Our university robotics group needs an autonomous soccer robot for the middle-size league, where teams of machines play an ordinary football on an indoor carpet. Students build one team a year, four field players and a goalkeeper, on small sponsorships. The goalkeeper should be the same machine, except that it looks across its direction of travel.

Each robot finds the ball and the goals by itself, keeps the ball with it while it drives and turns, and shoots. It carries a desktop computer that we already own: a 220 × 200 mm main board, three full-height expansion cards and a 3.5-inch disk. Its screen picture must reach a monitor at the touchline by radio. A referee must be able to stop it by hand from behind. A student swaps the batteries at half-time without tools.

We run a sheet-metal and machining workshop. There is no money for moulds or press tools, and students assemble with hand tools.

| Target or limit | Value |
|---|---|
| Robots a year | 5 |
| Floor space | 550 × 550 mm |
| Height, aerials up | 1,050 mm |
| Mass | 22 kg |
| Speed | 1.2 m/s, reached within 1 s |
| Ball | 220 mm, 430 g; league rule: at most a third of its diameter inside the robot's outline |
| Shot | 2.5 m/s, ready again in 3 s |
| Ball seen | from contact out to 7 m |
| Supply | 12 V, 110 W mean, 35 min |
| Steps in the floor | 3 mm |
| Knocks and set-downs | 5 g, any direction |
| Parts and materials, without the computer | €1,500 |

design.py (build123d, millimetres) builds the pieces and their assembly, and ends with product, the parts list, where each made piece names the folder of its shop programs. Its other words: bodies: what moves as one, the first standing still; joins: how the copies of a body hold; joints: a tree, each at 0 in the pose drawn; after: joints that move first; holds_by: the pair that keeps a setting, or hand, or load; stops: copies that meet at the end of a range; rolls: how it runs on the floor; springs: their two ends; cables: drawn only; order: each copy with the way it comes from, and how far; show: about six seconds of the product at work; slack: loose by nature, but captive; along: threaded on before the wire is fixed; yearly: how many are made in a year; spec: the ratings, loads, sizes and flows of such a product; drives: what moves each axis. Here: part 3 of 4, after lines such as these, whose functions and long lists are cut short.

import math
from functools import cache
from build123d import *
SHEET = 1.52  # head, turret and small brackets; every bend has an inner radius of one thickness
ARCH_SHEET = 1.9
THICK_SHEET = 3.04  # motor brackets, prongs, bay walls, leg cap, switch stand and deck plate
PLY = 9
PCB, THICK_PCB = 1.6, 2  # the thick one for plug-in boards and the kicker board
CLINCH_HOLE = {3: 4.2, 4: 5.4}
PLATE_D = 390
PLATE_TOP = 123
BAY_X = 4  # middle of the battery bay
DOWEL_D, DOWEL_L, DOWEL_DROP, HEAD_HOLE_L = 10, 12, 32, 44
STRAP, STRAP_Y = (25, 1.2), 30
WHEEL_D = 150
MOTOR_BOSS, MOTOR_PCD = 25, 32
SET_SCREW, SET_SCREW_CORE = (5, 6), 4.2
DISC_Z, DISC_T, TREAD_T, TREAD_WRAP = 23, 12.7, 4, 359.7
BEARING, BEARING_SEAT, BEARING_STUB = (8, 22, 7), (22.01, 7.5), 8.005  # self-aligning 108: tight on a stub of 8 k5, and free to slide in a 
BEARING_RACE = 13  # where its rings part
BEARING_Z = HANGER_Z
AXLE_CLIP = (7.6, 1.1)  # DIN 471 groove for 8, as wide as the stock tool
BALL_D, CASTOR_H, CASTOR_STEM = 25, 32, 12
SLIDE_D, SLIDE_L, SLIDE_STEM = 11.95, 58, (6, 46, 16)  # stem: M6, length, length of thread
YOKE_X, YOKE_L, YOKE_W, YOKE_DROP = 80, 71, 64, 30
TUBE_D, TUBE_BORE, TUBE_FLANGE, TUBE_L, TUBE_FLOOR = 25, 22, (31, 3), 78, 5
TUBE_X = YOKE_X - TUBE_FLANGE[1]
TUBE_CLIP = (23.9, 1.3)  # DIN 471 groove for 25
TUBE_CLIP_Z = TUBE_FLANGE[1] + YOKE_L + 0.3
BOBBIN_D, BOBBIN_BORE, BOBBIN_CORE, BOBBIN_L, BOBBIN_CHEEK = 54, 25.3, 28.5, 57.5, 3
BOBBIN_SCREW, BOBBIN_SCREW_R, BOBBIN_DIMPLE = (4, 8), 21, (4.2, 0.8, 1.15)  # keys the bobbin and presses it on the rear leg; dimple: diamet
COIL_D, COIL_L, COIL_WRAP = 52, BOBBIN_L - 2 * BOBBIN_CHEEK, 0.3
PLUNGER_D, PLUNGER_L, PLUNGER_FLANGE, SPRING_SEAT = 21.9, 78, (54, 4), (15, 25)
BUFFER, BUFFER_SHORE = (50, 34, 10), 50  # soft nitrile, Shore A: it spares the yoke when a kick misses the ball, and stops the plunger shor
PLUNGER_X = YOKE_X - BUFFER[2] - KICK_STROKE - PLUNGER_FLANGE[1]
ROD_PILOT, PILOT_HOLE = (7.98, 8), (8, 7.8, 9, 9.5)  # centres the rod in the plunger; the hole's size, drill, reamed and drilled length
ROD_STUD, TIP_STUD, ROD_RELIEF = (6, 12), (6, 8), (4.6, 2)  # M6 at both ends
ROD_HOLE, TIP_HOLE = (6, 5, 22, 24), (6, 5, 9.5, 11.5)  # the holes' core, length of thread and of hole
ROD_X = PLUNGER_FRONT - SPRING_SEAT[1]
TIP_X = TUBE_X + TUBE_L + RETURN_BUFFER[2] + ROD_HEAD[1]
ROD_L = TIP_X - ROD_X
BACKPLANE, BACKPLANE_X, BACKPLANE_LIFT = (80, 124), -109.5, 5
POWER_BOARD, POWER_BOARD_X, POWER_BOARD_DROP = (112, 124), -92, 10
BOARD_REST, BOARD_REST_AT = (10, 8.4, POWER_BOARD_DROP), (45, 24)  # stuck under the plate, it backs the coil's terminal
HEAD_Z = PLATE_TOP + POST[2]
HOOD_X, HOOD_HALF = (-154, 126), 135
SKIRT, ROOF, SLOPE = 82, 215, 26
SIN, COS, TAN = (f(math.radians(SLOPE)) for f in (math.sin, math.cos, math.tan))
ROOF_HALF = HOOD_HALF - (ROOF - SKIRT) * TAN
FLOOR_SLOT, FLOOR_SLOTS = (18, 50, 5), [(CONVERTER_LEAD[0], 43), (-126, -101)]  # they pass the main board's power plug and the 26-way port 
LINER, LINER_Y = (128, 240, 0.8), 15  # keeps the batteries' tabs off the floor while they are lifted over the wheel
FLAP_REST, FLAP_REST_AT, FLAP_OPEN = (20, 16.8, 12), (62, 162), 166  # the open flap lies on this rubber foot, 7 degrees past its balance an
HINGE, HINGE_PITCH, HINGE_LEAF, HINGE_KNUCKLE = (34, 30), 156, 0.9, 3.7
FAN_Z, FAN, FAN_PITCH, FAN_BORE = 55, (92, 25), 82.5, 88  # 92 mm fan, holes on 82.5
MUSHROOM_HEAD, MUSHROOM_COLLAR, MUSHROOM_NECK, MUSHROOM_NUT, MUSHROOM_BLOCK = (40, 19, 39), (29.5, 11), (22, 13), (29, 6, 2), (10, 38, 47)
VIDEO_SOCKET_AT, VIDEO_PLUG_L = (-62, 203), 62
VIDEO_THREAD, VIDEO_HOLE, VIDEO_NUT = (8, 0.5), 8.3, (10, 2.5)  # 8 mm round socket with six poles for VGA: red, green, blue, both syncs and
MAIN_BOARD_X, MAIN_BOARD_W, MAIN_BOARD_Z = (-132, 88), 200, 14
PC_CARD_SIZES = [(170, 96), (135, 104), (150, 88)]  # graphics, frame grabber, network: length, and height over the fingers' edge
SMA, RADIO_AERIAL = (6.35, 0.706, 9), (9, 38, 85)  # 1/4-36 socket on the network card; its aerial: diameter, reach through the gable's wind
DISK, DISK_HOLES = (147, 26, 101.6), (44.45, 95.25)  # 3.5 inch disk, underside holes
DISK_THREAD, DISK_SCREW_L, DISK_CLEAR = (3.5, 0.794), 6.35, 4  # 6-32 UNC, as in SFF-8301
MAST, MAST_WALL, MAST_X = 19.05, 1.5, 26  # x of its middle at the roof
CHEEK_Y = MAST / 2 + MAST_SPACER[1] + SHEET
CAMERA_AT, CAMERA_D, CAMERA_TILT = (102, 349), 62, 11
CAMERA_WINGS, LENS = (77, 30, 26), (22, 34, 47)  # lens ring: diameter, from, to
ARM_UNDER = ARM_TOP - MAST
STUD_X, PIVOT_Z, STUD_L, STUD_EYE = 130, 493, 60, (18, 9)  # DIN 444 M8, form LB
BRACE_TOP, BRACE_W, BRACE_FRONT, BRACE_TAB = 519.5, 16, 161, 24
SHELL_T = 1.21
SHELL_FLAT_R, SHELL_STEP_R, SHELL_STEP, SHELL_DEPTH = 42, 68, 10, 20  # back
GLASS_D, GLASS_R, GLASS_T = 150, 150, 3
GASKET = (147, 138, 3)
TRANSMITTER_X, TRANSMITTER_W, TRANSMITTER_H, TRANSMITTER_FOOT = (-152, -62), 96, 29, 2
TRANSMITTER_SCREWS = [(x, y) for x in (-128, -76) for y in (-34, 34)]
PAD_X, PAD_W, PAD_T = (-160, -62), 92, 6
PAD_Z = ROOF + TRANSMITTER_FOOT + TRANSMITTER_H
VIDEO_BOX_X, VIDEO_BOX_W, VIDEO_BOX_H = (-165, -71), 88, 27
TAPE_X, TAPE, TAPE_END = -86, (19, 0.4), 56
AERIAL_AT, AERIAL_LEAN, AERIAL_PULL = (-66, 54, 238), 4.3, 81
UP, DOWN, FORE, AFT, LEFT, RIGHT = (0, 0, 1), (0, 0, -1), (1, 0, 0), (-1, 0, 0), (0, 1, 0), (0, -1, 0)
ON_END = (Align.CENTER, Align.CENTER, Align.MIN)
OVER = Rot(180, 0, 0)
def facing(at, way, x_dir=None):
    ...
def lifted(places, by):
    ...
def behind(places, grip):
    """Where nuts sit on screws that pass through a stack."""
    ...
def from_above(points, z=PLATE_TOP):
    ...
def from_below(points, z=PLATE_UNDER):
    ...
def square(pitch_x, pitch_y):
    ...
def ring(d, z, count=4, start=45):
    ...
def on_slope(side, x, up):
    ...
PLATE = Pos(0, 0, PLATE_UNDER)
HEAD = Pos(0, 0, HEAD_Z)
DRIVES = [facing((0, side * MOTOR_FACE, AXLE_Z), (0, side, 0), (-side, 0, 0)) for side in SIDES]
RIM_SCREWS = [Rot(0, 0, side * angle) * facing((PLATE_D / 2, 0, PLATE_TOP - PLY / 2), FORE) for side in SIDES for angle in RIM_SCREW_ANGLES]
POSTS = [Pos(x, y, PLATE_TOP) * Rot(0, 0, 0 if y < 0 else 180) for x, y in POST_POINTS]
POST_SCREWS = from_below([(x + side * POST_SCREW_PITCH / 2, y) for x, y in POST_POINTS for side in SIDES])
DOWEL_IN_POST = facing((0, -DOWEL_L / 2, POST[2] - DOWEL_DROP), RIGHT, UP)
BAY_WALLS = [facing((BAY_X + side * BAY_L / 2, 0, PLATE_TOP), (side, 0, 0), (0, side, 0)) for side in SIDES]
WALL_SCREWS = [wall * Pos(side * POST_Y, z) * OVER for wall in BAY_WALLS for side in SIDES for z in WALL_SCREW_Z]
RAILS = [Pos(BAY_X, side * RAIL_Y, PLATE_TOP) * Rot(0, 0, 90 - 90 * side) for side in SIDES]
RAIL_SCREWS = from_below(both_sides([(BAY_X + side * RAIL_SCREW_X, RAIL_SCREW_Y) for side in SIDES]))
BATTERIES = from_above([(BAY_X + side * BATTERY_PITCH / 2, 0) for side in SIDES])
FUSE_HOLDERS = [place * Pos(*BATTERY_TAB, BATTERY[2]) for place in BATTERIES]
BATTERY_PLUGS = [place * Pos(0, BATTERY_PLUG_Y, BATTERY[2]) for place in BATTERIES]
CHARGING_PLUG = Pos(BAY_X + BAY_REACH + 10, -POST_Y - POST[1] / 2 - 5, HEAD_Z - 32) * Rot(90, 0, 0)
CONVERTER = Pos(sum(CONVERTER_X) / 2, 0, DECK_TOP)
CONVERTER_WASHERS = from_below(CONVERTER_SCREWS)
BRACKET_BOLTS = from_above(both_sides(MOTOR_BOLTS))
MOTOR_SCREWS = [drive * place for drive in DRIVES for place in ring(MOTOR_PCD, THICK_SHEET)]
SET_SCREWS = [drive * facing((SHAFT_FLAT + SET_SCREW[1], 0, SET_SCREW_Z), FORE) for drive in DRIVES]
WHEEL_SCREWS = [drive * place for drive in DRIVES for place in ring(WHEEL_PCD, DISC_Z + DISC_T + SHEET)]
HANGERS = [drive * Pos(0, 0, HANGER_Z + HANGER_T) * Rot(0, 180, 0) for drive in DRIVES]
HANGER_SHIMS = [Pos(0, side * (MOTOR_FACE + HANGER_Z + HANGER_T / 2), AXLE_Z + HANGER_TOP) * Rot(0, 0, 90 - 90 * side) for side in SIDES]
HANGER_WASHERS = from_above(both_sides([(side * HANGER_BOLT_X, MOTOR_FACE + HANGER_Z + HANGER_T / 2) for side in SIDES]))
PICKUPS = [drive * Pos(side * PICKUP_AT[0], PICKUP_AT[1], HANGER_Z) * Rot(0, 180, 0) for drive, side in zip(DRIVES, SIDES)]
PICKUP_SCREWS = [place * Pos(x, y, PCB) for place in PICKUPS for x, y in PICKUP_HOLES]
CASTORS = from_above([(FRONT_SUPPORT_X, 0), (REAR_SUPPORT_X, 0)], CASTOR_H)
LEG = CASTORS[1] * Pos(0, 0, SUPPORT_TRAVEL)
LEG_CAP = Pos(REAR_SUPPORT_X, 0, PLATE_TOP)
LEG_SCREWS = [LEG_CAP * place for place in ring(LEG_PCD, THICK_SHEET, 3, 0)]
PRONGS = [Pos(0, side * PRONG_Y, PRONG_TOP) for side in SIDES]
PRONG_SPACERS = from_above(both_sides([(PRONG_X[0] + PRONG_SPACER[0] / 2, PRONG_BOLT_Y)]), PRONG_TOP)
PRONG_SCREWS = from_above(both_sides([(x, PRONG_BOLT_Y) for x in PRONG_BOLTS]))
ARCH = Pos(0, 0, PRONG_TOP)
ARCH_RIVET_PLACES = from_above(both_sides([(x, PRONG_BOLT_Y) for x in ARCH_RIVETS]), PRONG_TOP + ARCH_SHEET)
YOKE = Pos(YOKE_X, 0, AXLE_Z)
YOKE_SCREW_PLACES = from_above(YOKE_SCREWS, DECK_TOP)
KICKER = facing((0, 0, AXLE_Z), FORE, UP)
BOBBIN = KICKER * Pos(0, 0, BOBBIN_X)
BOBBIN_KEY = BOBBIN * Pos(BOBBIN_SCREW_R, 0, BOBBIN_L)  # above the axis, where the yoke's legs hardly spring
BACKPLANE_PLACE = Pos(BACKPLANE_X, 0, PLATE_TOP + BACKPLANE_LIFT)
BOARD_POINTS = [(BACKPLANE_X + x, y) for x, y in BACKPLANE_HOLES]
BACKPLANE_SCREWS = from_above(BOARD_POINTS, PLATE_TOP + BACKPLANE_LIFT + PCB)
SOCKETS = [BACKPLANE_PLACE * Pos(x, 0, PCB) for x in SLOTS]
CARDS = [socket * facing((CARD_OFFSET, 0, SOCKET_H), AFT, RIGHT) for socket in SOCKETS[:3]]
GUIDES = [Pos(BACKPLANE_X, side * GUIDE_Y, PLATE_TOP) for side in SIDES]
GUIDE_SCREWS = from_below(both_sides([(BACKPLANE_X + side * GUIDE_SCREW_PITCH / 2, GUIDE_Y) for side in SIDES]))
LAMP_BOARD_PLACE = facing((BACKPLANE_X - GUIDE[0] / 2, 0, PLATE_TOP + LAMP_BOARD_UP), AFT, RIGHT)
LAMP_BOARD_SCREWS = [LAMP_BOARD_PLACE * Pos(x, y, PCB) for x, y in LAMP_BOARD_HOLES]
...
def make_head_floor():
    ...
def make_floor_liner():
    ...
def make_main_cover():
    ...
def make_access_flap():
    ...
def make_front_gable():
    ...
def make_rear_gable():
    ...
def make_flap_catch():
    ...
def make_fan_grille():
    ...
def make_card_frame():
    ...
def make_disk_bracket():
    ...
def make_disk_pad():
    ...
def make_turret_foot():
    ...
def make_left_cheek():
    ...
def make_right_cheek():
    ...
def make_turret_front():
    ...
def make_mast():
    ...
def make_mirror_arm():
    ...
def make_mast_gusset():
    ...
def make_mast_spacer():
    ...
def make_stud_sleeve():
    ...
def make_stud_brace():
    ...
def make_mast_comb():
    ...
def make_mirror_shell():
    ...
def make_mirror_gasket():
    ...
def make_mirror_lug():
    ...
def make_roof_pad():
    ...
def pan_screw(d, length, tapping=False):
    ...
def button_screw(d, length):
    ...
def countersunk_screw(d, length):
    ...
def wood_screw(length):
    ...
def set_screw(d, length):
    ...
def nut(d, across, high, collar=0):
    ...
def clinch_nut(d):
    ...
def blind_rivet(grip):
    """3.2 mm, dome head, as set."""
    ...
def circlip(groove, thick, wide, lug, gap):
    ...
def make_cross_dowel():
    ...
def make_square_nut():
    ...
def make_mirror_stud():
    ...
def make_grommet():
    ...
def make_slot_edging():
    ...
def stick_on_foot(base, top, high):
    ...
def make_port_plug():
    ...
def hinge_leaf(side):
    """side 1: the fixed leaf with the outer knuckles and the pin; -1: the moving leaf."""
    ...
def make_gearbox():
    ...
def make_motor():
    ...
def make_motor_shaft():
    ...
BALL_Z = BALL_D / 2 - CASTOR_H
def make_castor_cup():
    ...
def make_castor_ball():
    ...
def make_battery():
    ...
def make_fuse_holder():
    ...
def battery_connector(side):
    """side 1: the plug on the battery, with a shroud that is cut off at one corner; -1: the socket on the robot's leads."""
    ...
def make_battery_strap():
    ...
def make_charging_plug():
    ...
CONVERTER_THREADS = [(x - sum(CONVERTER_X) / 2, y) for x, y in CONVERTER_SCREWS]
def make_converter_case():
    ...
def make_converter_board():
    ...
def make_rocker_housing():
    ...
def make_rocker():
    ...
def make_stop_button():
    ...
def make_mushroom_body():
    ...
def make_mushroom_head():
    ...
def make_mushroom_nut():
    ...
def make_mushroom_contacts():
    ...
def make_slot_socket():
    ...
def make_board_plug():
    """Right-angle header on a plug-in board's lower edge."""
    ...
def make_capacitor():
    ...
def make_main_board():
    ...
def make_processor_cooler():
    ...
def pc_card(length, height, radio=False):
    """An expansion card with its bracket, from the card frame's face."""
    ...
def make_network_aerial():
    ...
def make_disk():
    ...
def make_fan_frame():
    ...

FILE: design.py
def make_fan_rotor():
    low, high, tip = 3.4, FAN[1] - 0.5, FAN_BORE / 2 - 1.1
    with BuildPart() as blade:
        for radius, lean in ((18, 48), (tip + 2, 28)):
            half = 0.47 * (high - low - 0.8) / math.sin(math.radians(lean))
            with BuildSketch(Plane((radius, 0, (low + high) / 2), (0, math.cos(math.radians(lean)), math.sin(math.radians(lean))), FORE)):
                with BuildLine():
                    ThreePointArc((-half, 0), (0, half * 0.14 + 1.1), (half, 0))
                    ThreePointArc((half, 0), (0, half * 0.14), (-half, 0))
                make_face()
        loft()
        with Locations((0, 0, low)):
            Cylinder(tip, high - low, align=ON_END, mode=Mode.INTERSECT)
    with BuildPart() as rotor:
        add(turned((0, low), (18.5, low), (18.5, high, 1.5), (0, high)))
        with PolarLocations(0, 7):
            add(blade.part)
    return rotor.part


def make_camera():
    with BuildPart() as camera:
        Box(*CAMERA_WINGS)
        fillet(camera.edges(), 5)
        Sphere(CAMERA_D / 2, rotation=(90, 0, 0))
        Cylinder(9, LENS[1], align=ON_END)
    return camera.part


def make_camera_lens():
    d, start, end = LENS
    return turned((0, start), (d / 2, start), (d / 2, end, 2), (5, end), (4, end - 3), (0, end - 2))


def make_mirror_glass():
    """A spherical cap with a ground seat at its rim."""
    r, seat = GLASS_D / 2, GASKET[1] / 2
    sag = lambda radius: math.sqrt(GLASS_R**2 - radius**2) - math.sqrt(GLASS_R**2 - r**2)
    with BuildPart() as glass:
        with BuildSketch(Plane.XZ):
            with BuildLine():
                Polyline((seat, 0), (r, 0), (r, GLASS_T))
                RadiusArc((r, GLASS_T), (0, GLASS_T + sag(0)), -GLASS_R)
                Line((0, GLASS_T + sag(0)), (0, sag(0)))
                RadiusArc((0, sag(0)), (seat, sag(seat)), GLASS_R)
                Line((seat, sag(seat)), (seat, 0))
            make_face()
        revolve(axis=Axis.Z)
    return glass.part


def make_mirror_bumper():
    with BuildPart() as bumper:
        Box(22, 30, 10, align=ON_END)
        fillet(bumper.edges().group_by(Axis.Z)[-1], 2)
    return bumper.part


TRANSMITTER_THREADS = [(x - sum(TRANSMITTER_X) / 2, y) for x, y in TRANSMITTER_SCREWS]
AERIAL_STUD = (AERIAL_AT[0] - sum(TRANSMITTER_X) / 2, AERIAL_AT[1], AERIAL_AT[2] - ROOF)


def make_transmitter():
    x, y, z = AERIAL_STUD
    with BuildPart() as box:
        with Locations((0, 0, TRANSMITTER_FOOT)):
            Box(TRANSMITTER_X[1] - TRANSMITTER_X[0], TRANSMITTER_W, TRANSMITTER_H, align=ON_END)
        fillet(box.edges(), 2)
        with Locations(*TRANSMITTER_THREADS):
            Cylinder(4, TRANSMITTER_FOOT, align=ON_END)
            Cylinder(1.5, 8, align=ON_END, mode=Mode.SUBTRACT)
        block((x - 5, x + 3), (y - 8, y + 5), (z - 8, z))  # insulated boss for the aerial
        with Locations(AERIAL_STUD):
            Cylinder(1.5, 4, align=ON_END)
    return box.part


def make_transmitter_socket():
    return turned((0, 0), (6, 0), (6, 3), (4.75, 3), (4.75, 13), (3.2, 13), (3.2, 9), (0, 9))


def make_video_converter():
    with BuildPart() as box:
        Box(VIDEO_BOX_X[1] - VIDEO_BOX_X[0], VIDEO_BOX_W, VIDEO_BOX_H, align=ON_END)
        fillet(box.edges().filter_by(Axis.Z), 5)
        fillet(box.edges().group_by(Axis.Z)[-1], 2)
    return box.part


def make_roof_tape():
    """From the right shoulder over the roof units and down on to the roof."""
    top, edge = PAD_Z + PAD_T + VIDEO_BOX_H, VIDEO_BOX_W / 2
    path = [(TAPE_END * SIN - HOOD_HALF, SKIRT + TAPE_END * COS), (-ROOF_HALF, ROOF), (-edge, top), (edge, top), (ROOF_HALF - 12, ROOF), (ROOF_HALF - 2, ROOF)]
    with BuildPart() as tape:
        with BuildSketch(Plane.YZ):
            add(bent_section(path, TAPE[1], 1))
        extrude(amount=TAPE[0] / 2, both=True)
    return tape.part


def make_aerial_foot():
    with BuildPart() as foot:
        add(turned((1.5, 0), (4, 0), (4, 11.5, 1), (0, 11.5), (0, 5), (1.5, 5)))
        block((-4, 4), (-1.5, 1.5), (6.3, 12), Mode.SUBTRACT)
        with Locations((0, 0, 9)):
            Cylinder(1, 7.6, rotation=(90, 0, 0))
    return foot.part


def make_aerial_rod():
    with BuildPart() as rod:
        Box(4, 2.9, 6, align=ON_END)
        Cylinder(2.5, 2.9, rotation=(90, 0, 0))
        Cylinder(1.03, 5, rotation=(90, 0, 0), mode=Mode.SUBTRACT)
        for k in range(5):
            with Locations((0, 0, 5.5 + k * AERIAL_PULL)):
                Cylinder(3 - k / 2, 105, align=ON_END)
        with Locations((0, 0, 110.5 + 4 * AERIAL_PULL)):
            Cylinder(2, 4, align=ON_END)
    return rod.part


def make_video_socket():
    barrel = VIDEO_THREAD[0] / 2
    return turned((0, -10), (barrel, -10), (barrel, 0), (5.5, 0), (5.5, 1.5), (barrel, 1.5), (barrel, 10), (0, 10))


def make_video_plug():
    bore = VIDEO_THREAD[0] / 2 - 0.02
    return turned((bore, 2), (6.5, 2), (7, 12), (6.5, 46), (3, VIDEO_PLUG_L), (0, VIDEO_PLUG_L), (0, 10), (bore, 10))


if __name__ == "__main__":
    post, rail, wall, spacer, bracket, hub, disc, tread = make_post(), make_battery_rail(), make_bay_wall(), make_prong_spacer(), make_motor_bracket(), make_wheel_hub(), make_wheel_disc(), make_tread()
    wheel_washer, hanger, pickup, catch, pad, gusset, lug = make_wheel_washer(), make_bearing_hanger(), make_encoder_pickup(), make_flap_catch(), make_disk_pad(), make_mast_gusset(), make_mirror_lug()
    gearbox, motor, shaft, cup, ball, battery, fuse = make_gearbox(), make_motor(), make_motor_shaft(), make_castor_cup(), make_castor_ball(), make_battery(), make_fuse_holder()
    socket, plug, grommet, edging, dowel, shim = make_slot_socket(), make_board_plug(), make_grommet(), make_slot_edging(), make_cross_dowel(), make_hanger_shim()
    rivet, lock_nut, washer, clinch_m3, clinch_m4 = blind_rivet(2 * SHEET), nut(4, 7, 3.2, 1.8), flat_ring(12, 4.3, 1), clinch_nut(3), clinch_nut(4)
    m3x6, m3x8, m4x20, sunk_m4x16, wood_20 = pan_screw(3, 6), pan_screw(3, 8), button_screw(4, 20), countersunk_screw(4, 16), wood_screw(20)
    tapping, hinge_rivet, lock_nut_m6 = pan_screw(2.9, 9.5, True), blind_rivet(HINGE_LEAF + SHEET), nut(6, 10, 5.2, 1.8)
    glass_z = SHELL_STEP + SHELL_T + GASKET[2]
    shell_cone = math.degrees(math.atan2(SHELL_STEP, SHELL_STEP_R - SHELL_FLAT_R))
    assembly = Compound(children=[
        PLATE * make_base_plate(),  # Base plate-1
        *[place * tapping for place in RIM_SCREWS],  # Rim screw
        *[place * post for place in POSTS],  # Post
        *[place * wall for place in BAY_WALLS],  # Bay wall
        *[place * wood_screw(30) for place in WALL_SCREWS],  # Wall screw
        *[place * wood_screw(40) for place in POST_SCREWS],  # Post screw
        *[place * DOWEL_IN_POST * dowel for place in POSTS],  # Cross dowel
        *[place * rail for place in RAILS],  # Battery rail
        *[place * wood_20 for place in RAIL_SCREWS],  # Rail screw
        Pos(0, 0, PLATE_TOP) * make_deck_plate(),  # Deck plate-1
        *[place * battery for place in BATTERIES],  # Battery
        *[place * fuse for place in FUSE_HOLDERS],  # Fuse holder
        *[place * battery_connector(1) for place in BATTERY_PLUGS],  # Battery plug
        *[place * battery_connector(-1) for place in BATTERY_PLUGS],  # Battery socket
        Pos(BAY_X, STRAP_Y, PLATE_TOP) * make_battery_strap(),  # Battery strap-1
        CHARGING_PLUG * make_charging_plug(),  # Charging plug-1
        CONVERTER * make_converter_case(),  # Converter case-1
        CONVERTER * make_converter_board(),  # Converter board-1
        *[place * washer for place in CONVERTER_WASHERS + HANGER_WASHERS],  # Plate washer
        *[place * m4x20 for place in lifted(CONVERTER_WASHERS + HANGER_WASHERS, 1)],  # Plate screw
        *[place * bracket for place in DRIVES],  # Motor bracket
        *[place * countersunk_screw(4, 20) for place in BRACKET_BOLTS],  # Bracket bolt
        *[place * lock_nut for place in behind(BRACKET_BOLTS, PLY + THICK_SHEET)],  # Bracket nut
        *[place * gearbox for place in DRIVES],  # Gearbox
        *[place * motor for place in DRIVES],  # Drive motor
        *[place * shaft for place in DRIVES],  # Motor shaft
        *[place * button_screw(4, 10) for place in MOTOR_SCREWS],  # Motor screw, thread lock
        *[place * hub for place in DRIVES],  # Wheel hub
        *[place * set_screw(*SET_SCREW) for place in SET_SCREWS],  # Hub set screw
        *[place * disc for place in lifted(DRIVES, DISC_Z)],  # Wheel disc
        *[place * tread for place in lifted(DRIVES, DISC_Z)],  # Tread
        *[place * wheel_washer for place in lifted(DRIVES, DISC_Z + DISC_T)],  # Wheel washer
        *[place * m4x20 for place in WHEEL_SCREWS],  # Wheel screw
        *[place * hanger for place in HANGERS],  # Bearing hanger
        *[place * shim for place in HANGER_SHIMS],  # Hanger shim
        *[place * flat_ring(BEARING[1], BEARING_RACE + 0.1, BEARING[2]) for place in lifted(DRIVES, BEARING_Z)],  # Bearing outer ring
        *[place * flat_ring(BEARING_RACE, BEARING[0], BEARING[2]) for place in lifted(DRIVES, BEARING_Z)],  # Bearing inner ring
        *[place * circlip(AXLE_CLIP[0], 0.8, 1.5, 3.2, 1.8) for place in lifted(DRIVES, BEARING_Z + BEARING[2])],  # Axle circlip
        *[place * pickup for place in PICKUPS],  # Encoder pickup
        *[place * m3x8 for place in PICKUP_SCREWS],  # Pickup screw
        LEG * make_support_leg(),  # Support leg-1
        LEG_CAP * make_leg_cap(),  # Leg cap-1
        *[place * m4x20 for place in LEG_SCREWS],  # Leg screw
        CASTORS[1] * make_castor_slide(),  # Castor slide-1
        CASTORS[1] * Pos(0, 0, SLIDE_L) * make_support_spring(),  # Support spring-1
        LEG_CAP * Pos(0, 0, THICK_SHEET) * lock_nut_m6,  # Slide nut-1
        *[place * cup for place in CASTORS],  # Castor cup
        *[place * ball for place in lifted(CASTORS, BALL_Z)],  # Castor ball
        PRONGS[0] * make_left_prong(),  # Left prong-1
        PRONGS[1] * make_right_prong(),  # Right prong-1
        *[place * spacer for place in PRONG_SPACERS],  # Prong spacer
        *[place * countersunk_screw(6, 30) for place in PRONG_SCREWS],  # Prong bolt
        *[place * lock_nut_m6 for place in behind(PRONG_SCREWS, 2 * PLY + THICK_SHEET)],  # Prong nut
        ARCH * make_ball_arch(),  # Ball arch-1
        *[place * blind_rivet(ARCH_SHEET + THICK_SHEET) for place in ARCH_RIVET_PLACES],  # Arch rivet
        YOKE * make_kicker_yoke(),  # Kicker yoke-1
        *[place * m4x20 for place in YOKE_SCREW_PLACES],  # Yoke screw
        KICKER * Pos(0, 0, TUBE_X) * make_guide_tube(),  # Guide tube-1
        KICKER * Pos(0, 0, TUBE_X + TUBE_CLIP_Z) * circlip(TUBE_CLIP[0], 1.2, 3, 4.4, 4.2),  # Tube circlip-1
        BOBBIN * make_coil_bobbin(),  # Coil bobbin-1
        BOBBIN_KEY * Pos(0, 0, BOBBIN_SCREW[1] - BOBBIN_DIMPLE[2]) * set_screw(*BOBBIN_SCREW),  # Bobbin screw-1
        BOBBIN * Pos(0, 0, BOBBIN_CHEEK) * flat_ring(COIL_D, BOBBIN_CORE, COIL_L),  # Kick coil-1
        BOBBIN * Pos(0, 0, BOBBIN_CHEEK) * flat_ring(COIL_D + 2 * COIL_WRAP, COIL_D, COIL_L),  # Coil wrap-1
        KICKER * Pos(0, 0, PLUNGER_X) * make_plunger(),  # Plunger-1
        KICKER * Pos(0, 0, ROD_X) * make_kicker_rod(),  # Kicker rod-1
        KICKER * Pos(0, 0, ROD_X) * make_return_spring(),  # Return spring-1
        KICKER * Pos(0, 0, YOKE_X - BUFFER[2]) * make_stroke_buffer(),  # Stroke buffer-1
        KICKER * Pos(0, 0, TUBE_X + TUBE_L) * make_return_buffer(),  # Return buffer-1
        KICKER * Pos(0, 0, TIP_X) * make_kicker_tip(),  # Kicker tip-1
        BACKPLANE_PLACE * make_backplane(),  # Backplane-1
        *[place * flat_ring(6, 3.2, BACKPLANE_LIFT) for place in from_above(BOARD_POINTS)],  # Backplane spacer

        *[place * pan_screw(3, 20) for place in BACKPLANE_SCREWS],  # Backplane screw
        *[place * socket for place in SOCKETS],  # Slot socket
        CARDS[0] * make_connection_board(),  # Connection board-1
        CARDS[1] * make_encoder_board(),  # Encoder board-1
        CARDS[2] * make_motor_board(),  # Motor board-1
        *[place * plug for place in lifted(CARDS, THICK_PCB)],  # Board plug
        GUIDES[0] * make_left_card_guide(),  # Left card guide-1
        GUIDES[1] * make_right_card_guide(),  # Right card guide-1
        *[place * wood_20 for place in GUIDE_SCREWS],  # Guide screw
        LAMP_BOARD_PLACE * make_diagnostic_board(),  # Diagnostic board-1
        *[place * tapping for place in LAMP_BOARD_SCREWS],  # Diagnostic board screw
        *[place * nut(3, 5.5, POWER_BOARD_DROP) for place in from_below(BOARD_POINTS)],  # Kicker board standoff
        POWER_BOARD_PLACE * make_kicker_board(),  # Kicker board-1
        POWER_BOARD_PLACE * Pos(*BOARD_REST_AT, -POWER_BOARD_DROP) * OVER * stick_on_foot(*BOARD_REST),  # Board rest-1
        *[place * m3x6 for place in POWER_BOARD_SCREWS],  # Kicker board screw
        *[place * make_capacitor() for place in CAPACITOR_PLACES],  # Kick capacitor
        GUARD_PLACE * make_kicker_guard(),  # Kicker guard-1
        *[place * grommet for place in (GUARD_GROMMET, ROOF_GROMMET)],  # Grommet
        *[place * clinch_m4 for place in behind(GUARD_SCREWS, PLY + SHEET)],  # Guard nut
        *[place * sunk_m4x16 for place in GUARD_SCREWS],  # Guard screw
        STAND * make_switch_stand(),  # Switch stand-1
        *[place * clinch_m4 for place in behind(STAND_SCREW_PLACES, PLY + THICK_SHEET)],  # Stand nut
        *[place * sunk_m4x16 for place in STAND_SCREW_PLACES],  # Stand screw
        *[place * make_rocker_housing() for place in ROCKER_PLACES],  # Main switch housing
        *[place * make_rocker() for place in ROCKER_PLACES],  # Main switch rocker
        STOP_BUTTON * make_stop_button(),  # Stop button-1
        *[place * nut(12, 14, 3) for place in behind([STOP_BUTTON], THICK_SHEET)],  # Stop button nut
        HEAD * make_head_floor(),  # Head floor-1
        HEAD * Pos(BAY_X, LINER_Y, -LINER[2]) * make_floor_liner(),  # Floor liner-1
        *[place * pan_screw(5, 40) for place in HEAD_SCREWS],  # Head screw
        *[place * clinch_m3 for place in behind(HOOD_SCREWS, 2 * SHEET)],  # Hood nut
        *[place * m3x6 for place in HOOD_SCREWS],  # Hood screw
        *[place * edging for place in from_above(FLOOR_SLOTS, HEAD_Z)],  # Slot edging
        *[place * flat_ring(CLINCH_HOLE[3], 3, MAIN_BOARD_Z) for place in MAIN_STANDOFFS],  # Main board standoff
        MAIN_BOARD * make_main_board(),  # Main board-1
        MAIN_BOARD * Pos(32, -20, 9) * make_processor_cooler(),  # Processor cooler-1
        *[place * m3x6 for place in lifted(MAIN_STANDOFFS, MAIN_BOARD_Z + PCB)],  # Main board screw
        HEAD * make_card_frame(),  # Card frame-1
        PC_CARDS[0] * pc_card(*PC_CARD_SIZES[0]),  # Graphics card-1
        PC_CARDS[1] * pc_card(*PC_CARD_SIZES[1]),  # Frame grabber-1
        PC_CARDS[2] * pc_card(*PC_CARD_SIZES[2], radio=True),  # Wireless network card-1
        PC_CARDS[2] * SMA_SOCKET * make_network_aerial(),  # Network aerial-1
        *[place * tapping for place in PC_CARD_SCREWS],  # Card screw
        HEAD * make_disk_bracket(),  # Disk bracket-1
        *[place * rivet for place in FRAME_RIVETS + DISK_RIVETS],  # Floor rivet
        DISK_PLACE * make_disk(),  # Hard disk-1
        *[place * pad for place in DISK_PADS],  # Disk pad
        *[place * pan_screw(DISK_THREAD[0], DISK_SCREW_L) for place in DISK_SCREWS],  # Disk screw
        HEAD * make_main_cover(),  # Main cover-1
        GABLES[0] * make_front_gable(),  # Front gable-1
        GABLES[1] * make_rear_gable(),  # Rear gable-1
        *[place * rivet for place in GABLE_RIVETS[0] + GABLE_RIVETS[1]],  # Gable rivet
        HEAD * make_access_flap(),  # Access flap-1
        on_slope(1, *FLAP_REST_AT) * OVER * stick_on_foot(*FLAP_REST),  # Flap rest-1
        *[place * hinge_leaf(1) for place in HINGES],  # Hinge fixed leaf
        *[place * hinge_leaf(-1) for place in HINGES],  # Hinge moving leaf
        *[place * hinge_rivet for place in HINGE_RIVETS + FLAP_RIVETS],  # Hinge rivet
        *[place * catch for place in CATCHES],  # Flap catch
        *[place * flat_ring(7, 3.2, 0.5) for place in lifted(CATCHES, SHEET)],  # Catch wave washer
        *[place * pan_screw(3, 10) for place in CATCH_SCREWS],  # Catch screw
        *[place * nut(3, 5.5, 2.4, 1.6) for place in behind(CATCHES, 2 * SHEET)],  # Catch nut
        FAN_PLACE * make_fan_frame(),  # Fan frame-1
        FAN_PLACE * make_fan_rotor(),  # Fan rotor-1
        GRILLE * make_fan_grille(),  # Fan grille-1
        *[place * pan_screw(4.8, 13, True) for place in FAN_SCREWS],  # Fan screw
        PORT_PLUG * make_port_plug(),  # Port plug-1
        MUSHROOM * make_mushroom_body(),  # Emergency stop body-1
        MUSHROOM * make_mushroom_head(),  # Emergency stop head-1
        MUSHROOM * Pos(0, 0, MUSHROOM_NUT[2] - SHEET) * make_mushroom_nut(),  # Emergency stop nut-1
        MUSHROOM * make_mushroom_contacts(),  # Emergency stop contacts-1
        VIDEO_SOCKET * make_video_socket(),  # Video socket-1
        *[place * nut(VIDEO_THREAD[0], *VIDEO_NUT) for place in behind([VIDEO_SOCKET], SHEET)],  # Video socket nut
        VIDEO_SOCKET * make_video_plug(),  # Video plug-1
        FOOT * make_turret_foot(),  # Turret foot-1
        *[place * rivet for place in FOOT_RIVET_PLACES + MAST_FOOT_RIVETS],  # Foot rivet
        HEAD * make_left_cheek(),  # Left cheek-1
        HEAD * make_right_cheek(),  # Right cheek-1
        NOSE * make_turret_front(),  # Turret front-1
        *[place * rivet for place in CHEEK_RIVETS[0] + CHEEK_RIVETS[1]],  # Cheek rivet
        CAMERA * make_camera(),  # Camera-1
        CAMERA * make_camera_lens(),  # Camera lens-1
        *[place * make_mast_spacer() for place in MAST_SPACERS],  # Mast spacer
        *[place * button_screw(5, 50) for place in TURRET_BOLTS],  # Turret bolt
        *[place * nut(5, 8, 4.7, 1.5) for place in behind(TURRET_BOLTS, 2 * CHEEK_Y)],  # Turret nut
        MAST_PLACE * make_mast(),  # Mast-1
        ARM * make_mirror_arm(),  # Mirror arm-1
        *[place * gusset for place in GUSSETS],  # Mast gusset
        *[place * rivet for place in GUSSET_RIVETS],  # Gusset rivet
        COMB * make_mast_comb(),  # Mast comb-1
        HEAD * make_stud_brace(),  # Stud brace-1
        COMB_SCREW * pan_screw(4.2, 32, True),  # Comb screw-1
        STUD * Pos(0, 0, ARM_UNDER + MAST_WALL) * make_square_nut(),  # Arm nut-1
        STUD * Pos(0, 0, BRACE_TOP) * make_stud_sleeve(),  # Stud sleeve-1
        STUD * Pos(0, 0, BRACE_TOP - SHEET) * OVER * flat_ring(16, 8.4, 1.6),  # Stud washer-1
        STUD * Pos(0, 0, BRACE_TOP - SHEET - 1.6) * OVER * nut(8, 13, 6.8),  # Stud nut-1
        STUD * Pos(0, 0, BRACE_TOP - SHEET - 8.4) * OVER * nut(8, 13, 4),  # Stud lock nut-1
        PIVOT * make_mirror_stud(),  # Mirror stud-1
        *[place * lug for place in LUGS],  # Mirror lug
        *[place * blind_rivet(SHEET + SHELL_T) for place in LUG_RIVETS],  # Lug rivet
        PIVOT_BOLT * button_screw(8, 25),  # Pivot bolt-1
        *[place * nut(8, 13, 6.8, 2.4) for place in behind([PIVOT_BOLT], STUD_EYE[1] + 2 * SHEET)],  # Pivot nut
        MIRROR * make_mirror_shell(),  # Mirror shell-1
        MIRROR * Pos(0, 0, glass_z - GASKET[2]) * make_mirror_gasket(),  # Mirror gasket-1
        MIRROR * Pos(0, 0, glass_z) * make_mirror_glass(),  # Mirror glass-1
        MIRROR * Rot(0, 0, 25) * Pos((SHELL_FLAT_R + SHELL_STEP_R) / 2, 0, SHELL_STEP / 2) * Rot(0, -shell_cone, 0) * OVER * make_mirror_bumper(),  # Mirror bumper-1
        TRANSMITTER * make_transmitter(),  # Video transmitter-1
        HEAD * facing((TRANSMITTER_X[1], -8, ROOF + 14), FORE) * make_transmitter_socket(),  # Transmitter socket-1
        *[place * m3x8 for place in TRANSMITTER_SCREW_PLACES],  # Transmitter screw
        HEAD * Pos(sum(PAD_X) / 2, 0, PAD_Z) * make_roof_pad(),  # Roof pad-1
        HEAD * Pos(sum(VIDEO_BOX_X) / 2, 0, PAD_Z + PAD_T) * make_video_converter(),  # Video converter-1
        HEAD * Pos(TAPE_X, 0, 0) * make_roof_tape(),  # Roof tape-1
        AERIAL_FOOT * make_aerial_foot(),  # Aerial foot-1
        AERIAL * make_aerial_rod(),  # Aerial rod-1
    ])

# ---------------------------------------------------------------- product
ALU, S355, BLACK = "aluminium 5052-H32", "structural steel S355", "black paint"
RIVET_6 = dict(bought="blind rivet ISO 15977 3.2 x 6", material="aluminium", grams=0.34, set=True)
GEAR_MOTOR = "planetary gear motor 42 mm, 12 V, 200 rpm, 1.5 N m"
CASTOR = "ball castor with stem 25, M8 x 12, steel ball, 50 kg"
CONVERTER_UNIT = "DC/DC converter 12 V to 5 V and 12 V, 150 W, in a perforated case"
ROCKER_SWITCH = "rocker switch 21 x 15, cut-out 19.2 x 13, 1-pole, 20 A, 12 V"
PUSH_BUTTON = "panel push button 12 mm, latching, raised, 2 A"
EMERGENCY_STOP = "emergency stop button 22 mm, 40 mm head, twist release, 1 NC"
AXLE_BEARING = "self-aligning ball bearing 108, 8 x 22 x 7"
COMPUTER = "desktop main board with 350 MHz processor and 16 MB, 5 V 35 W"
BUTT_HINGE = "butt hinge 34 x 30 x 0.9, steel, 2 holes a leaf"
FAN_UNIT = "axial fan 92 x 92 x 25, 12 V, 87 m3/h"
CAMERA_UNIT = "colour video camera, 50 fields a second, 5 V 2.5 W"
TRANSMITTER_UNIT = "UHF video transmitter 12 V 2 W"
VIDEO_SOCKET_UNIT = "round panel socket, 6-pole, push-on, M8 x 0.5 with its nut"
AERIAL_UNIT = "telescopic aerial of 5 sections, 440 mm drawn out, on a hinged M3 foot"


def made(name, material, finish):
    return {name: {"folder": name.lower().replace(" ", "_").replace("-", "_"), "material": material, "finish": finish}}


def unit(name, bought, material, finish, grams, threads=(), **more):
    return {name: {"bought": bought, "material": material, "finish": finish, "grams": grams, **({"threads": list(threads)} if threads else {}), **more}}


def standard(size, *names):
    return {name: {"bought": size} for name in names}


def thread(d, pitch, start, end, male=False):
    return {"male": male, "d": d, "pitch": pitch, "from": list(start), "to": list(end)}


def point(place, *offset):
    return [round(v, 3) for v in (place * Pos(*offset)).position]


def outward(place):
    return [round(v, 5) for v in Plane(place).z_dir]


def copies(name, first, last=None):
    return [f"{name}-{k}" for k in range(first, (last or first) + 1)]


PIECES = {
    **made("Base plate", "plywood", "plywood"), **made("Post", "beech", "maple"), **made("Battery rail", "beech", "maple"), **made("Prong spacer", "plywood", "plywood"),
    **made("Deck plate", "mild steel S235", BLACK), **made("Support leg", "aluminium 6061-T6", "aluminium"), **made("Switch stand", "mild steel S235", "cream paint"),
    **made("Bay wall", ALU, BLACK), **made("Leg cap", ALU, "aluminium"), **made("Castor slide", "stainless steel 303", "stainless steel"), **made("Support spring", "stainless steel 304", "stainless steel"),
    **made("Left prong", S355, BLACK), **made("Right prong", S355, BLACK), **made("Ball arch", "steel DC01", BLACK),
    **made("Motor bracket", ALU, "aluminium"), **made("Wheel hub", "stainless steel 303", "stainless steel"), **made("Wheel disc", "aluminium 6061-T6", "black anodised"),
    **made("Tread", "rubber NR", "black rubber"), **made("Wheel washer", ALU, "aluminium"), **made("Bearing hanger", "aluminium 6061-T6", "aluminium"), **made("Hanger shim", ALU, "aluminium"),
    **made("Kicker yoke", S355, BLACK), **made("Guide tube", "brass C360", "brass"), **made("Coil bobbin", "acetal (POM)", "black plastic"),
    **made("Plunger", "free-cutting steel 11SMnPb30", "blackened steel"), **made("Kicker rod", "stainless steel 303", "stainless steel"), **made("Kicker tip", "PA6", "#6f93d6 plastic"),
    **made("Return spring", "stainless steel 304", "stainless steel"), **made("Stroke buffer", "rubber NBR", "black rubber"), **made("Return buffer", "rubber NBR", "black rubber"),
    **made("Encoder pickup", "FR4", "green"), **made("Backplane", "FR4", "green"), **made("Motor board", "FR4", "green"), **made("Encoder board", "FR4", "green"),
    **made("Connection board", "FR4", "green"), **made("Diagnostic board", "FR4", "green"), **made("Kicker board", "FR4", "green"),
    **made("Left card guide", "acetal (POM)", "white plastic"), **made("Right card guide", "acetal (POM)", "white plastic"), **made("Kicker guard", ALU, BLACK),
    **made("Head floor", ALU, BLACK), **made("Floor liner", "PET", "black plastic"),
    **made("Card frame", ALU, "aluminium"), **made("Disk bracket", ALU, "aluminium"), **made("Disk pad", "rubber NR", "black rubber"),
    **made("Main cover", ALU, BLACK), **made("Front gable", ALU, BLACK), **made("Rear gable", ALU, BLACK), **made("Access flap", ALU, BLACK), **made("Flap catch", ALU, "aluminium"),
    **made("Fan grille", "PA12", "black plastic"), **made("Turret foot", ALU, BLACK), **made("Left cheek", ALU, BLACK), **made("Right cheek", ALU, BLACK), **made("Turret front", ALU, BLACK),
    **made("Mast", "aluminium 6063-T6", BLACK), **made("Mirror arm", "aluminium 6063-T6", BLACK), **made("Mast gusset", ALU, BLACK), **made("Mast comb", "PA12", "black plastic"),
    **made("Mast spacer", "aluminium 6061-T6", "aluminium"), **made("Stud sleeve", "aluminium 6061-T6", "aluminium"), **made("Stud brace", ALU, BLACK),
    **made("Mirror shell", ALU, BLACK), **made("Mirror lug", ALU, "aluminium"), **made("Mirror gasket", "foam", "black foam"), **made("Roof pad", "foam", "#d9a7b4 foam"),
    **standard("WOOD 4x40", "Post screw"), **standard("WOOD 4x30", "Wall screw"), **standard("WOOD 4x20", "Rail screw", "Guide screw"),
    **standard("ISO7380 M4x20", "Plate screw", "Wheel screw", "Yoke screw", "Leg screw"), **standard("ISO7380 M4x10", "Motor screw, thread lock"),
    **standard("ISO7380 M8x25", "Pivot bolt"), **standard("ISO4026 M5x6", "Hub set screw"), **standard("ISO4026 M4x8", "Bobbin screw"),
    **standard("ISO10642 M4x16", "Guard screw", "Stand screw"), **standard("ISO10642 M4x20", "Bracket bolt"), **standard("ISO10642 M6x30", "Prong bolt"),
    **standard("ISO7045 M3x6", "Kicker board screw", "Hood screw", "Main board screw"), **standard("ISO7045 M3x8", "Pickup screw", "Transmitter screw"),
    **standard("ISO7045 M3x10", "Catch screw"), **standard("ISO7045 M3x20", "Backplane screw"), **standard("ISO7380 M5x50", "Turret bolt"), **standard("ISO7045 M5x40", "Head screw"),
    **standard("TAPPING 2.9x9.5", "Diagnostic board screw", "Card screw", "Rim screw"), **standard("TAPPING 4.2x32", "Comb screw"), **standard("TAPPING 4.8x13", "Fan screw"),
    **standard("ISO10511 M3", "Catch nut"), **standard("ISO10511 M4", "Bracket nut"), **standard("ISO7040 M5", "Turret nut"), **standard("ISO7040 M6", "Prong nut", "Slide nut"),
    **standard("ISO7040 M8", "Pivot nut"), **standard("ISO4032 M8", "Stud nut"), **standard("ISO4035 M8", "Stud lock nut"),
    **standard("ISO7089 M8", "Stud washer"), **standard("DIN137 M3", "Catch wave washer"), **standard("FOOT 20x12", "Flap rest"),
    **standard("CLINCH M3", "Hood nut"), **standard("CLINCH M4", "Guard nut", "Stand nut"), **standard("STANDOFF M3x14", "Main board standoff"),
    **unit("Bearing outer ring", AXLE_BEARING, "bearing steel", "steel", 10), **unit("Bearing inner ring", AXLE_BEARING, "bearing steel", "steel", 4),
    **{name: {**RIVET_6, "finish": BLACK} for name in ("Gable rivet", "Foot rivet", "Cheek rivet", "Gusset rivet")},
    **{name: {**RIVET_6, "finish": "aluminium"} for name in ("Floor rivet", "Hinge rivet", "Lug rivet")},
    **unit("Arch rivet", "blind rivet ISO 15979 3.2 x 10, steel", "steel", BLACK, 0.9, set=True),
    **unit("Cross dowel", "cross dowel barrel nut M5, 10 x 12, slotted, steel", "mild steel S235", "zinc steel", 6.2, [thread(5, 0.8, (-5, 0, -DOWEL_L / 2), (5, 0, -DOWEL_L / 2))]),
    **unit("Plate washer", "large or penny washer ISO7093 M4, 12 x 1, zinc steel", "mild steel", "zinc steel", 0.77),
    **unit("Disk screw", "pan head screw 6-32 UNC x 1/4, cross recess", "mild steel", "zinc steel", 0.9, [thread(*DISK_THREAD, (0, 0, 0), (0, 0, -DISK_SCREW_L), True)]),
    **unit("Axle circlip", "shaft circlip DIN 471 8 x 0.8, groove 7.6 x 0.9", "spring steel", "blackened spring steel", 0.24, flexible=True),
    **unit("Tube circlip", "shaft circlip DIN 471 25 x 1.2, groove 23.9 x 1.3", "spring steel", "blackened spring steel", 1.8, flexible=True),
    **unit("Backplane spacer", "round spacer M3 x 5, bore 3.2, outside 6, nylon", "pa6", "natural white nylon", 0.12),
    **unit("Board rest", "self-adhesive nylon board rest, 10 across and 10 high", "pa66", "natural white nylon", 0.7),
    **unit("Kicker board standoff", "brass pillar M3 x 10, tapped through", "brass", "brass", 1.8, [thread(3, 0.5, (0, 0, 0), (0, 0, POWER_BOARD_DROP))]),
    **unit("Arm nut", "square nut DIN 557 M8", "mild steel", "zinc steel", 6, [thread(8, 1.25, (0, 0, 0), (0, 0, 6.5))]),
    **unit("Mirror stud", "eye bolt DIN 444 form LB M8 x 60, threaded up to the eye", "mild steel", "zinc steel", 34, [thread(8, 1.25, (0, 0, 11), (0, 0, STUD_L), True)]),
    **unit("Grommet", "rubber grommet for a 16 mm hole, 16 x 12, 1.5 mm panel", "rubber", "black rubber", 1.4, flexible=True),
    **unit("Slot edging", "rubber edge strip for 1.5 mm sheet, cut to length", "rubber", "black rubber", 1.6, flexible=True),
    **unit("Port plug", "hole plug 48 mm, flat head 52, panel 0.8 to 3.2", "pa66", "#3c3c40 plastic", 6),
    **unit("Hinge fixed leaf", BUTT_HINGE, "zinc steel", "zinc steel", 5.4), **unit("Hinge moving leaf", BUTT_HINGE, "zinc steel", "zinc steel", 4),
    **unit("Gearbox", GEAR_MOTOR, "steel and zinc", "steel", 290.5, [thread(4, 0.7, point(place), point(place, 0, 0, -8)) for place in ring(MOTOR_PCD, 0)]),
    **unit("Drive motor", GEAR_MOTOR, "zinc steel", "grey zinc steel", 340), **unit("Motor shaft", GEAR_MOTOR, "steel C45", "steel", 11.8),
    **unit("Castor cup", CASTOR, "steel", "brass", 40, [thread(8, 1.25, (0, 0, 0), (0, 0, CASTOR_STEM), True)]), **unit("Castor ball", CASTOR, "bearing steel", "steel", 64),
    **unit("Kick coil", "enamelled copper wire 1.25 mm, wound to a coil of 340 turns, 0.6 ohm, pulsed at 50 V", "copper", "copper", 470),  # the wire is bought, and the maker winds it on the bobbin
    **unit("Coil wrap", "cloth insulating tape, wound in two layers", "fabric", "black fabric", 3, flexible=True),
    **unit("Kick capacitor", "electrolytic capacitor 12000 uF 63 V, snap-in, 35 x 45", "aluminium", "#3f6fc4 plastic", 62),
    **unit("Battery", "sealed lead-acid battery 12 V 9 Ah, 4.8 mm tabs", "ABS and lead", "#2a2a2e plastic", 2700),
    **unit("Fuse holder", "mini blade fuse 20 A in a flat holder with a 4.8 mm push-on receptacle", "pa66", "black plastic", 6),
    **unit("Battery plug", "keyed two-pole plug XT60, 30 A", "pa66 and brass", "yellow plastic", 3.5), **unit("Battery socket", "keyed two-pole socket XT60, 30 A", "pa66 and brass", "yellow plastic", 3.5),
    **unit("Battery strap", "hook-and-loop webbing strap 25 mm", "webbing", "black fabric", 12, flexible=True),
    **unit("Charging plug", "three-pole charging plug, keyed, 20 A", "pa66", "white plastic", 5),
    **unit("Converter case", CONVERTER_UNIT, "steel", BLACK, 480, [thread(4, 0.7, (x, y, 0), (x, y, 10)) for x, y in CONVERTER_THREADS]),
    **unit("Converter board", CONVERTER_UNIT, "FR4, ferrite and aluminium", "#5c5430 plastic", 620),
    **unit("Main switch housing", ROCKER_SWITCH, "pa66", "white plastic", 3.2), **unit("Main switch rocker", ROCKER_SWITCH, "pc", "red plastic", 1.1),
    **unit("Stop button", PUSH_BUTTON, "stainless steel 304", "black plastic", 5.8, [thread(12, 0.75, (0, 0, 0), (0, 0, -12), True)]),
    **unit("Stop button nut", PUSH_BUTTON, "nickel brass", "nickel", 1.1, [thread(12, 0.75, (0, 0, 0), (0, 0, 3))]),
    **unit("Emergency stop body", EMERGENCY_STOP, "pa6", "yellow plastic", 14, [thread(MUSHROOM_NECK[0], 1.5, (0, 0, -0.5), (0, 0, -MUSHROOM_NECK[1]), True)]),
    **unit("Emergency stop nut", EMERGENCY_STOP, "pa6", "grey plastic", 4, [thread(MUSHROOM_NECK[0], 1.5, (0, 0, -sum(MUSHROOM_NUT[1:])), (0, 0, -MUSHROOM_NUT[2]))]),
    **unit("Emergency stop head", EMERGENCY_STOP, "pa6", "red plastic", 14), **unit("Emergency stop contacts", EMERGENCY_STOP, "pa6", "grey plastic", 17),
    **unit("Slot socket", "board socket 2 x 10 ways on 2.54 mm", "pbt, glass-filled", "black plastic", 0.85),
    **unit("Board plug", "angled board header 2 x 10 ways on 2.54 mm", "brass and pbt", "black plastic", 1.3),
    **unit("Main board", COMPUTER, "FR4", "#2f6b3a plastic", 560), **unit("Processor cooler", "processor heat sink 54 x 52 x 36 with adhesive thermal pad", "aluminium", "aluminium", 140),
    **unit("Graphics card", "PCI graphics card, 5 V 5 W", "FR4", "#2f6b3a plastic", 130), **unit("Frame grabber", "PCI frame grabber card, 5 V 3 W", "FR4", "#2f6b3a plastic", 110),
    **unit("Wireless network card", "PCI wireless network card, 5 V 3 W", "FR4", "#2f6b3a plastic", 140, [thread(*SMA[:2], point(SMA_SOCKET, 0, 0, 2), point(SMA_SOCKET, 0, 0, SMA[2]), True)]),
    **unit("Network aerial", "2.4 GHz rod antenna, hinged, with an SMA nut", "TPE and brass", "black plastic", 12, [thread(*SMA[:2], (0, 0, 2.5), (0, 0, SMA[2]))]),
    **unit("Hard disk", "3.5 inch hard disk 4 GB, 5 V and 12 V, 7 W", "aluminium", "aluminium", 550, [thread(*DISK_THREAD, (x, y, 0), (x, y, 6)) for x, y in square(*DISK_HOLES)]),
    **unit("Fan frame", FAN_UNIT, "pbt, glass-filled", "black plastic", 49.9), **unit("Fan rotor", FAN_UNIT, "pbt, glass-filled", "dark grey plastic", 34.4),
    **unit("Camera", CAMERA_UNIT, "ABS", "#26262a plastic", 130), **unit("Camera lens", CAMERA_UNIT, "ABS and glass", "#9a9ab0 plastic", 8),
    **unit("Mirror glass", "convex mirror glass 150 mm, radius 150", "glass", "chrome", 140), **unit("Mirror bumper", "self-adhesive foam pad 30 x 22 x 10", "foam", "white foam", 1),
    **unit("Video transmitter", TRANSMITTER_UNIT, "ABS", "black plastic", 210,
           [*[thread(3, 0.5, (x, y, 0), (x, y, 8)) for x, y in TRANSMITTER_THREADS], thread(3, 0.5, AERIAL_STUD, point(Pos(*AERIAL_STUD), 0, 0, 4), True)]),
    **unit("Transmitter socket", TRANSMITTER_UNIT, "brass", "nickel", 6),
    **unit("Video converter", "VGA to video converter 5 V 2 W", "ABS", "#666c80 plastic", 160),
    **unit("Roof tape", "cloth adhesive tape 19 mm", "fabric", "#33322c fabric", 2, flexible=True),
    **unit("Aerial foot", AERIAL_UNIT, "brass", "chrome", 2.4, [thread(3, 0.5, (0, 0, 0), (0, 0, 5))]), **unit("Aerial rod", AERIAL_UNIT, "brass", "chrome", 19.2),
    **unit("Video socket", VIDEO_SOCKET_UNIT, "brass", "nickel", 5, [thread(*VIDEO_THREAD, (0, 0, 0), (0, 0, -10), True)]),
    **unit("Video socket nut", VIDEO_SOCKET_UNIT, "brass", "nickel", 0.8, [thread(*VIDEO_THREAD, (0, 0, 0), (0, 0, VIDEO_NUT[1]))]),
    **unit("Video plug", "round plug 8 mm, 6-pole, push-on, with moulded sleeve", "PVC and brass", "#b4b6c8 plastic", 6),
}

# the threads of made pieces that screw into each other
PIECES["Kicker rod"]["threads"] = [thread(d, 1, (0, 0, z + way * ROD_RELIEF[1]), (0, 0, z + way * length), True) for z, way, (d, length) in ((-ROD_PILOT[1], -1, ROD_STUD), (ROD_L, 1, TIP_STUD))]
PIECES["Plunger"]["threads"] = [thread(6, 1, *[(0, 0, PLUNGER_L - SPRING_SEAT[1] - deep) for deep in (PILOT_HOLE[3], ROD_HOLE[2])])]
PIECES["Kicker tip"]["threads"] = [thread(6, 1, (0, 0, 0), (0, 0, TIP_HOLE[2]))]


def put(names, way=UP, travel=150):
    return {"put": [names] if isinstance(names, str) else names, "from": list(way), "travel": travel}


def fasten(name, places, first=1, travel=45):
    """Steps that bring fasteners along their own axes; those that come the same way share a step."""
    ways = {}
    for k, place in enumerate(places):
        ways.setdefault(tuple(outward(place)), []).append(f"{name}-{first + k}")
    return [put(names, way, travel) for way, names in ways.items()]


def group(name, steps, way=UP, travel=150):
    return [{"group": name, "steps": steps}, put("@" + name, way, travel)]


def drive_unit(k):
    """Bracket, gear motor, wheel and outer bearing of one side: 1 is the left."""
    out, inward = (LEFT, RIGHT) if k == 1 else (RIGHT, LEFT)
    four, two = slice(4 * k - 4, 4 * k), slice(2 * k - 2, 2 * k)
    return group(f"drive {k}", [
        put(f"Motor bracket-{k}"), put([f"Gearbox-{k}", f"Drive motor-{k}", f"Motor shaft-{k}"], inward), *fasten("Motor screw, thread lock", MOTOR_SCREWS[four], 4 * k - 3),
        *group(f"wheel {k}", [
            put(f"Wheel hub-{k}"), *group(f"disc {k}", [put(f"Wheel disc-{k}"), {"put": [f"Tread-{k}"], "in_place": "wound"}], out),
            put(f"Wheel washer-{k}", out), *fasten("Wheel screw", WHEEL_SCREWS[four], 4 * k - 3),
            put([f"Bearing outer ring-{k}", f"Bearing inner ring-{k}"], out), put(f"Axle circlip-{k}", out)], out),
        *fasten("Hub set screw", SET_SCREWS[k - 1:k], k),
        *group(f"hanger {k}", [put(f"Bearing hanger-{k}"), put(f"Encoder pickup-{k}", inward), *fasten("Pickup screw", PICKUP_SCREWS[two], 2 * k - 1)], out),
        put(f"Hanger shim-{k}")], DOWN)


def bulkhead(k):
    """A bay wall with its two posts: 1 is the front."""
    return group(f"bulkhead {k}", [put(f"Bay wall-{k}"), put(copies("Post", 2 * k - 1, 2 * k), outward(BAY_WALLS[k - 1])), *fasten("Wall screw", WALL_SCREWS[4 * k - 4:4 * k], 4 * k - 3)])


def plug_in(k, board):
    return group(board, [put(f"{board}-1"), put(f"Board plug-{k}", AFT)])


BASE_ORDER = [
    put("Base plate-1"), *fasten("Rim screw", RIM_SCREWS),
    *bulkhead(1), *bulkhead(2), *fasten("Post screw", POST_SCREWS), *fasten("Cross dowel", [place * DOWEL_IN_POST for place in POSTS]),
    put(["Left card guide-1", "Right card guide-1"]), *fasten("Guide screw", GUIDE_SCREWS),
    *group("switches", [put("Switch stand-1"), put(copies("Stand nut", 1, 2), UP, 20), put(["Main switch housing-1", "Main switch rocker-1"]),
                        put(["Main switch housing-2", "Main switch rocker-2"]), put("Stop button-1"), put("Stop button nut-1", DOWN, 40)]),
    *fasten("Stand screw", STAND_SCREW_PLACES),
    *drive_unit(1), *drive_unit(2), *fasten("Bracket bolt", BRACKET_BOLTS), put(copies("Bracket nut", 1, 8), DOWN),
    put(copies("Plate washer", 5, 8)), put(copies("Plate screw", 5, 8)),
    put(copies("Prong spacer", 1, 2), DOWN),
    *group("ball guide", [put("Ball arch-1"), put(["Left prong-1", "Right prong-1"], DOWN), *fasten("Arch rivet", ARCH_RIVET_PLACES)], DOWN),
    *fasten("Prong bolt", PRONG_SCREWS), put(copies("Prong nut", 1, len(PRONG_SCREWS)), DOWN),
    put(copies("Battery rail", 1, 2)), *fasten("Rail screw", RAIL_SCREWS),
    {"put": ["Battery strap-1"], "in_place": "threaded"},  # through both slots while they lie open; its ends hang over the walls, and are closed over the batteries last
    put("Deck plate-1"),
    *group("kicker", [
        put("Kicker yoke-1"), *group("coil", [put("Coil bobbin-1"), *[{"put": [name], "in_place": "wound"} for name in ("Kick coil-1", "Coil wrap-1")]], DOWN),
        put("Guide tube-1", AFT), put("Tube circlip-1", FORE), put("Bobbin screw-1", FORE, 45), put("Stroke buffer-1", AFT),
        *group("rod", [put("Kicker rod-1"), put("Return buffer-1", AFT)], FORE), put("Return spring-1", AFT), put("Plunger-1", AFT), put("Kicker tip-1", FORE)], DOWN),
    *fasten("Yoke screw", YOKE_SCREW_PLACES),
    put("Support leg-1", DOWN), put("Leg cap-1"), *fasten("Leg screw", LEG_SCREWS),
    *group("slide", [put("Castor slide-1"), put("Support spring-1"), put(["Castor cup-2", "Castor ball-2"], DOWN)], DOWN), put("Slide nut-1"),
    put(["Castor cup-1", "Castor ball-1"], DOWN),
    put(["Converter case-1", "Converter board-1"]), put(copies("Plate washer", 1, 4), DOWN), put(copies("Plate screw", 1, 4), DOWN),
    put(copies("Backplane spacer", 1, 4)), *group("backplane", [put("Backplane-1"), put(copies("Slot socket", 1, 4))]),
    put([*copies("Kicker board standoff", 1, 4), "Board rest-1"], DOWN), *fasten("Backplane screw", BACKPLANE_SCREWS),
    *group("kicker board", [put("Kicker board-1"), put(copies("Kick capacitor", 1, 2), DOWN)], DOWN), *fasten("Kicker board screw", POWER_BOARD_SCREWS),
    *group("guard", [put("Kicker guard-1"), put(copies("Guard nut", 1, 4), DOWN), put("Grommet-1", FORE)], DOWN), *fasten("Guard screw", GUARD_SCREWS),
    *plug_in(1, "Connection board"), *plug_in(2, "Encoder board"), *plug_in(3, "Motor board"),
    put("Diagnostic board-1", AFT), *fasten("Diagnostic board screw", LAMP_BOARD_SCREWS),
]

COMPUTER_ORDER = [
    *group("head floor", [
        put("Head floor-1"), *fasten("Hood nut", behind(HOOD_SCREWS, 0), travel=20), put(copies("Main board standoff", 1, 4), DOWN), put(copies("Slot edging", 1, 2)),
        put("Card frame-1"), *fasten("Floor rivet", FRAME_RIVETS),
        put("Main board-1"), put("Processor cooler-1"), put(copies("Main board screw", 1, 4)),
        put("Graphics card-1"), put("Frame grabber-1"), {"put": ["Wireless network card-1"], "path": [[0, 0, 16], [12, 0, 0], [0, 0, 150]]}, *fasten("Card screw", PC_CARD_SCREWS),
        *group("disk", [put("Disk bracket-1"), put(copies("Disk pad", 1, 4), LEFT), put("Hard disk-1", LEFT), *fasten("Disk screw", DISK_SCREWS)]),
        *fasten("Floor rivet", DISK_RIVETS, 3), put("Floor liner-1", DOWN)]),
    *fasten("Head screw", HEAD_SCREWS),
]
MAST_ORDER = [
    put("Mast-1"), put("Mirror arm-1"), put("Arm nut-1", FORE), put("Mast gusset-1", LEFT), put("Mast gusset-2", RIGHT), *fasten("Gusset rivet", GUSSET_RIVETS),
    put("Mast comb-1", outward(COMB_SCREW * OVER)), put("Stud brace-1", FORE), *fasten("Comb screw", [COMB_SCREW], travel=60), put("Stud sleeve-1", FORE),
    *group("stud", [put("Mirror stud-1"), put("Stud lock nut-1"), put("Stud nut-1"), put("Stud washer-1")], DOWN),
]
MIRROR_ORDER = [
    put("Mirror shell-1"), put(copies("Mirror lug", 1, 2), outward(MIRROR * OVER)), *fasten("Lug rivet", LUG_RIVETS), put("Mirror bumper-1", outward(MIRROR * OVER)),
    put("Mirror gasket-1", outward(MIRROR)), put("Mirror glass-1", outward(MIRROR)),
]
HOOD_ORDER = [
    put("Main cover-1"), put("Grommet-2"),
    *group("front gable", [put("Front gable-1"), put(["Fan frame-1", "Fan rotor-1"], AFT), put("Fan grille-1", FORE), *fasten("Fan screw", FAN_SCREWS), put("Port plug-1", FORE)], FORE),
    *group("rear gable", [put("Rear gable-1"), put("Video socket-1", AFT), put("Video socket nut-1", FORE),
                          put(["Emergency stop body-1", "Emergency stop head-1"], AFT), put("Emergency stop nut-1", FORE), put("Emergency stop contacts-1", FORE)], AFT),
    *fasten("Gable rivet", GABLE_RIVETS[0] + GABLE_RIVETS[1]),
    put("Access flap-1", LEFT), *[put([f"Hinge fixed leaf-{k}", f"Hinge moving leaf-{k}"], outward(HINGES[0])) for k in (1, 2)], *fasten("Hinge rivet", HINGE_RIVETS + FLAP_RIVETS),
    put(copies("Flap catch", 1, 2), LEFT), put(copies("Catch wave washer", 1, 2), LEFT), *fasten("Catch screw", CATCH_SCREWS), put(copies("Catch nut", 1, 2), RIGHT, 30),
    put("Turret foot-1"), *fasten("Foot rivet", FOOT_RIVET_PLACES),
    *group("mast", MAST_ORDER, outward(MAST_PLACE)), *fasten("Foot rivet", MAST_FOOT_RIVETS, 5),
    put("Left cheek-1", LEFT), put("Turret front-1", FORE), *fasten("Cheek rivet", CHEEK_RIVETS[0]),
    put("Mast spacer-1", AFT), put("Mast spacer-2", RIGHT), put(["Camera-1", "Camera lens-1"], RIGHT),
    put("Right cheek-1", RIGHT), *fasten("Cheek rivet", CHEEK_RIVETS[1], 6), *fasten("Turret bolt", TURRET_BOLTS, travel=70), put(copies("Turret nut", 1, 2), LEFT),
    put("Flap rest-1", outward(HINGES[0])),
    *group("mirror", MIRROR_ORDER, FORE, 200), put("Pivot bolt-1", RIGHT), put("Pivot nut-1", LEFT),
    put(["Video transmitter-1", "Transmitter socket-1"]), *fasten("Transmitter screw", TRANSMITTER_SCREW_PLACES),
    put("Roof pad-1"), put("Video converter-1"), {"put": ["Roof tape-1"], "in_place": "wound"},  # the tape is laid over the boxes and stuck down
    put(["Aerial foot-1", "Aerial rod-1"]), put("Video plug-1", AFT),
]
OVER_THE_WHEEL = [[0, 0, WHEEL_D - PLATE_TOP + 0.5], [0, PLATE_D, 0]]
ORDER = [
    *BASE_ORDER, *COMPUTER_ORDER, *group("hood", HOOD_ORDER, UP, 250), *fasten("Hood screw", HOOD_SCREWS), put("Network aerial-1", AFT),
    *[step for k in (1, 2) for step in ({"group": f"battery {k}", "steps": [put(f"Battery-{k}"), put(f"Fuse holder-{k}"), put(f"Battery plug-{k}")]}, {"put": [f"@battery {k}"], "path": OVER_THE_WHEEL})],
    put(copies("Battery socket", 1, 2), RIGHT), put("Charging plug-1", RIGHT),
]


def pairs(name, count, other, how):
    """Joins of each copy of a piece to one copy, or to the copy of another piece that has its number."""
    return [[f"{name}-{k}", other if other[-1].isdigit() else f"{other}-{k}", how] for k in range(1, count + 1)]
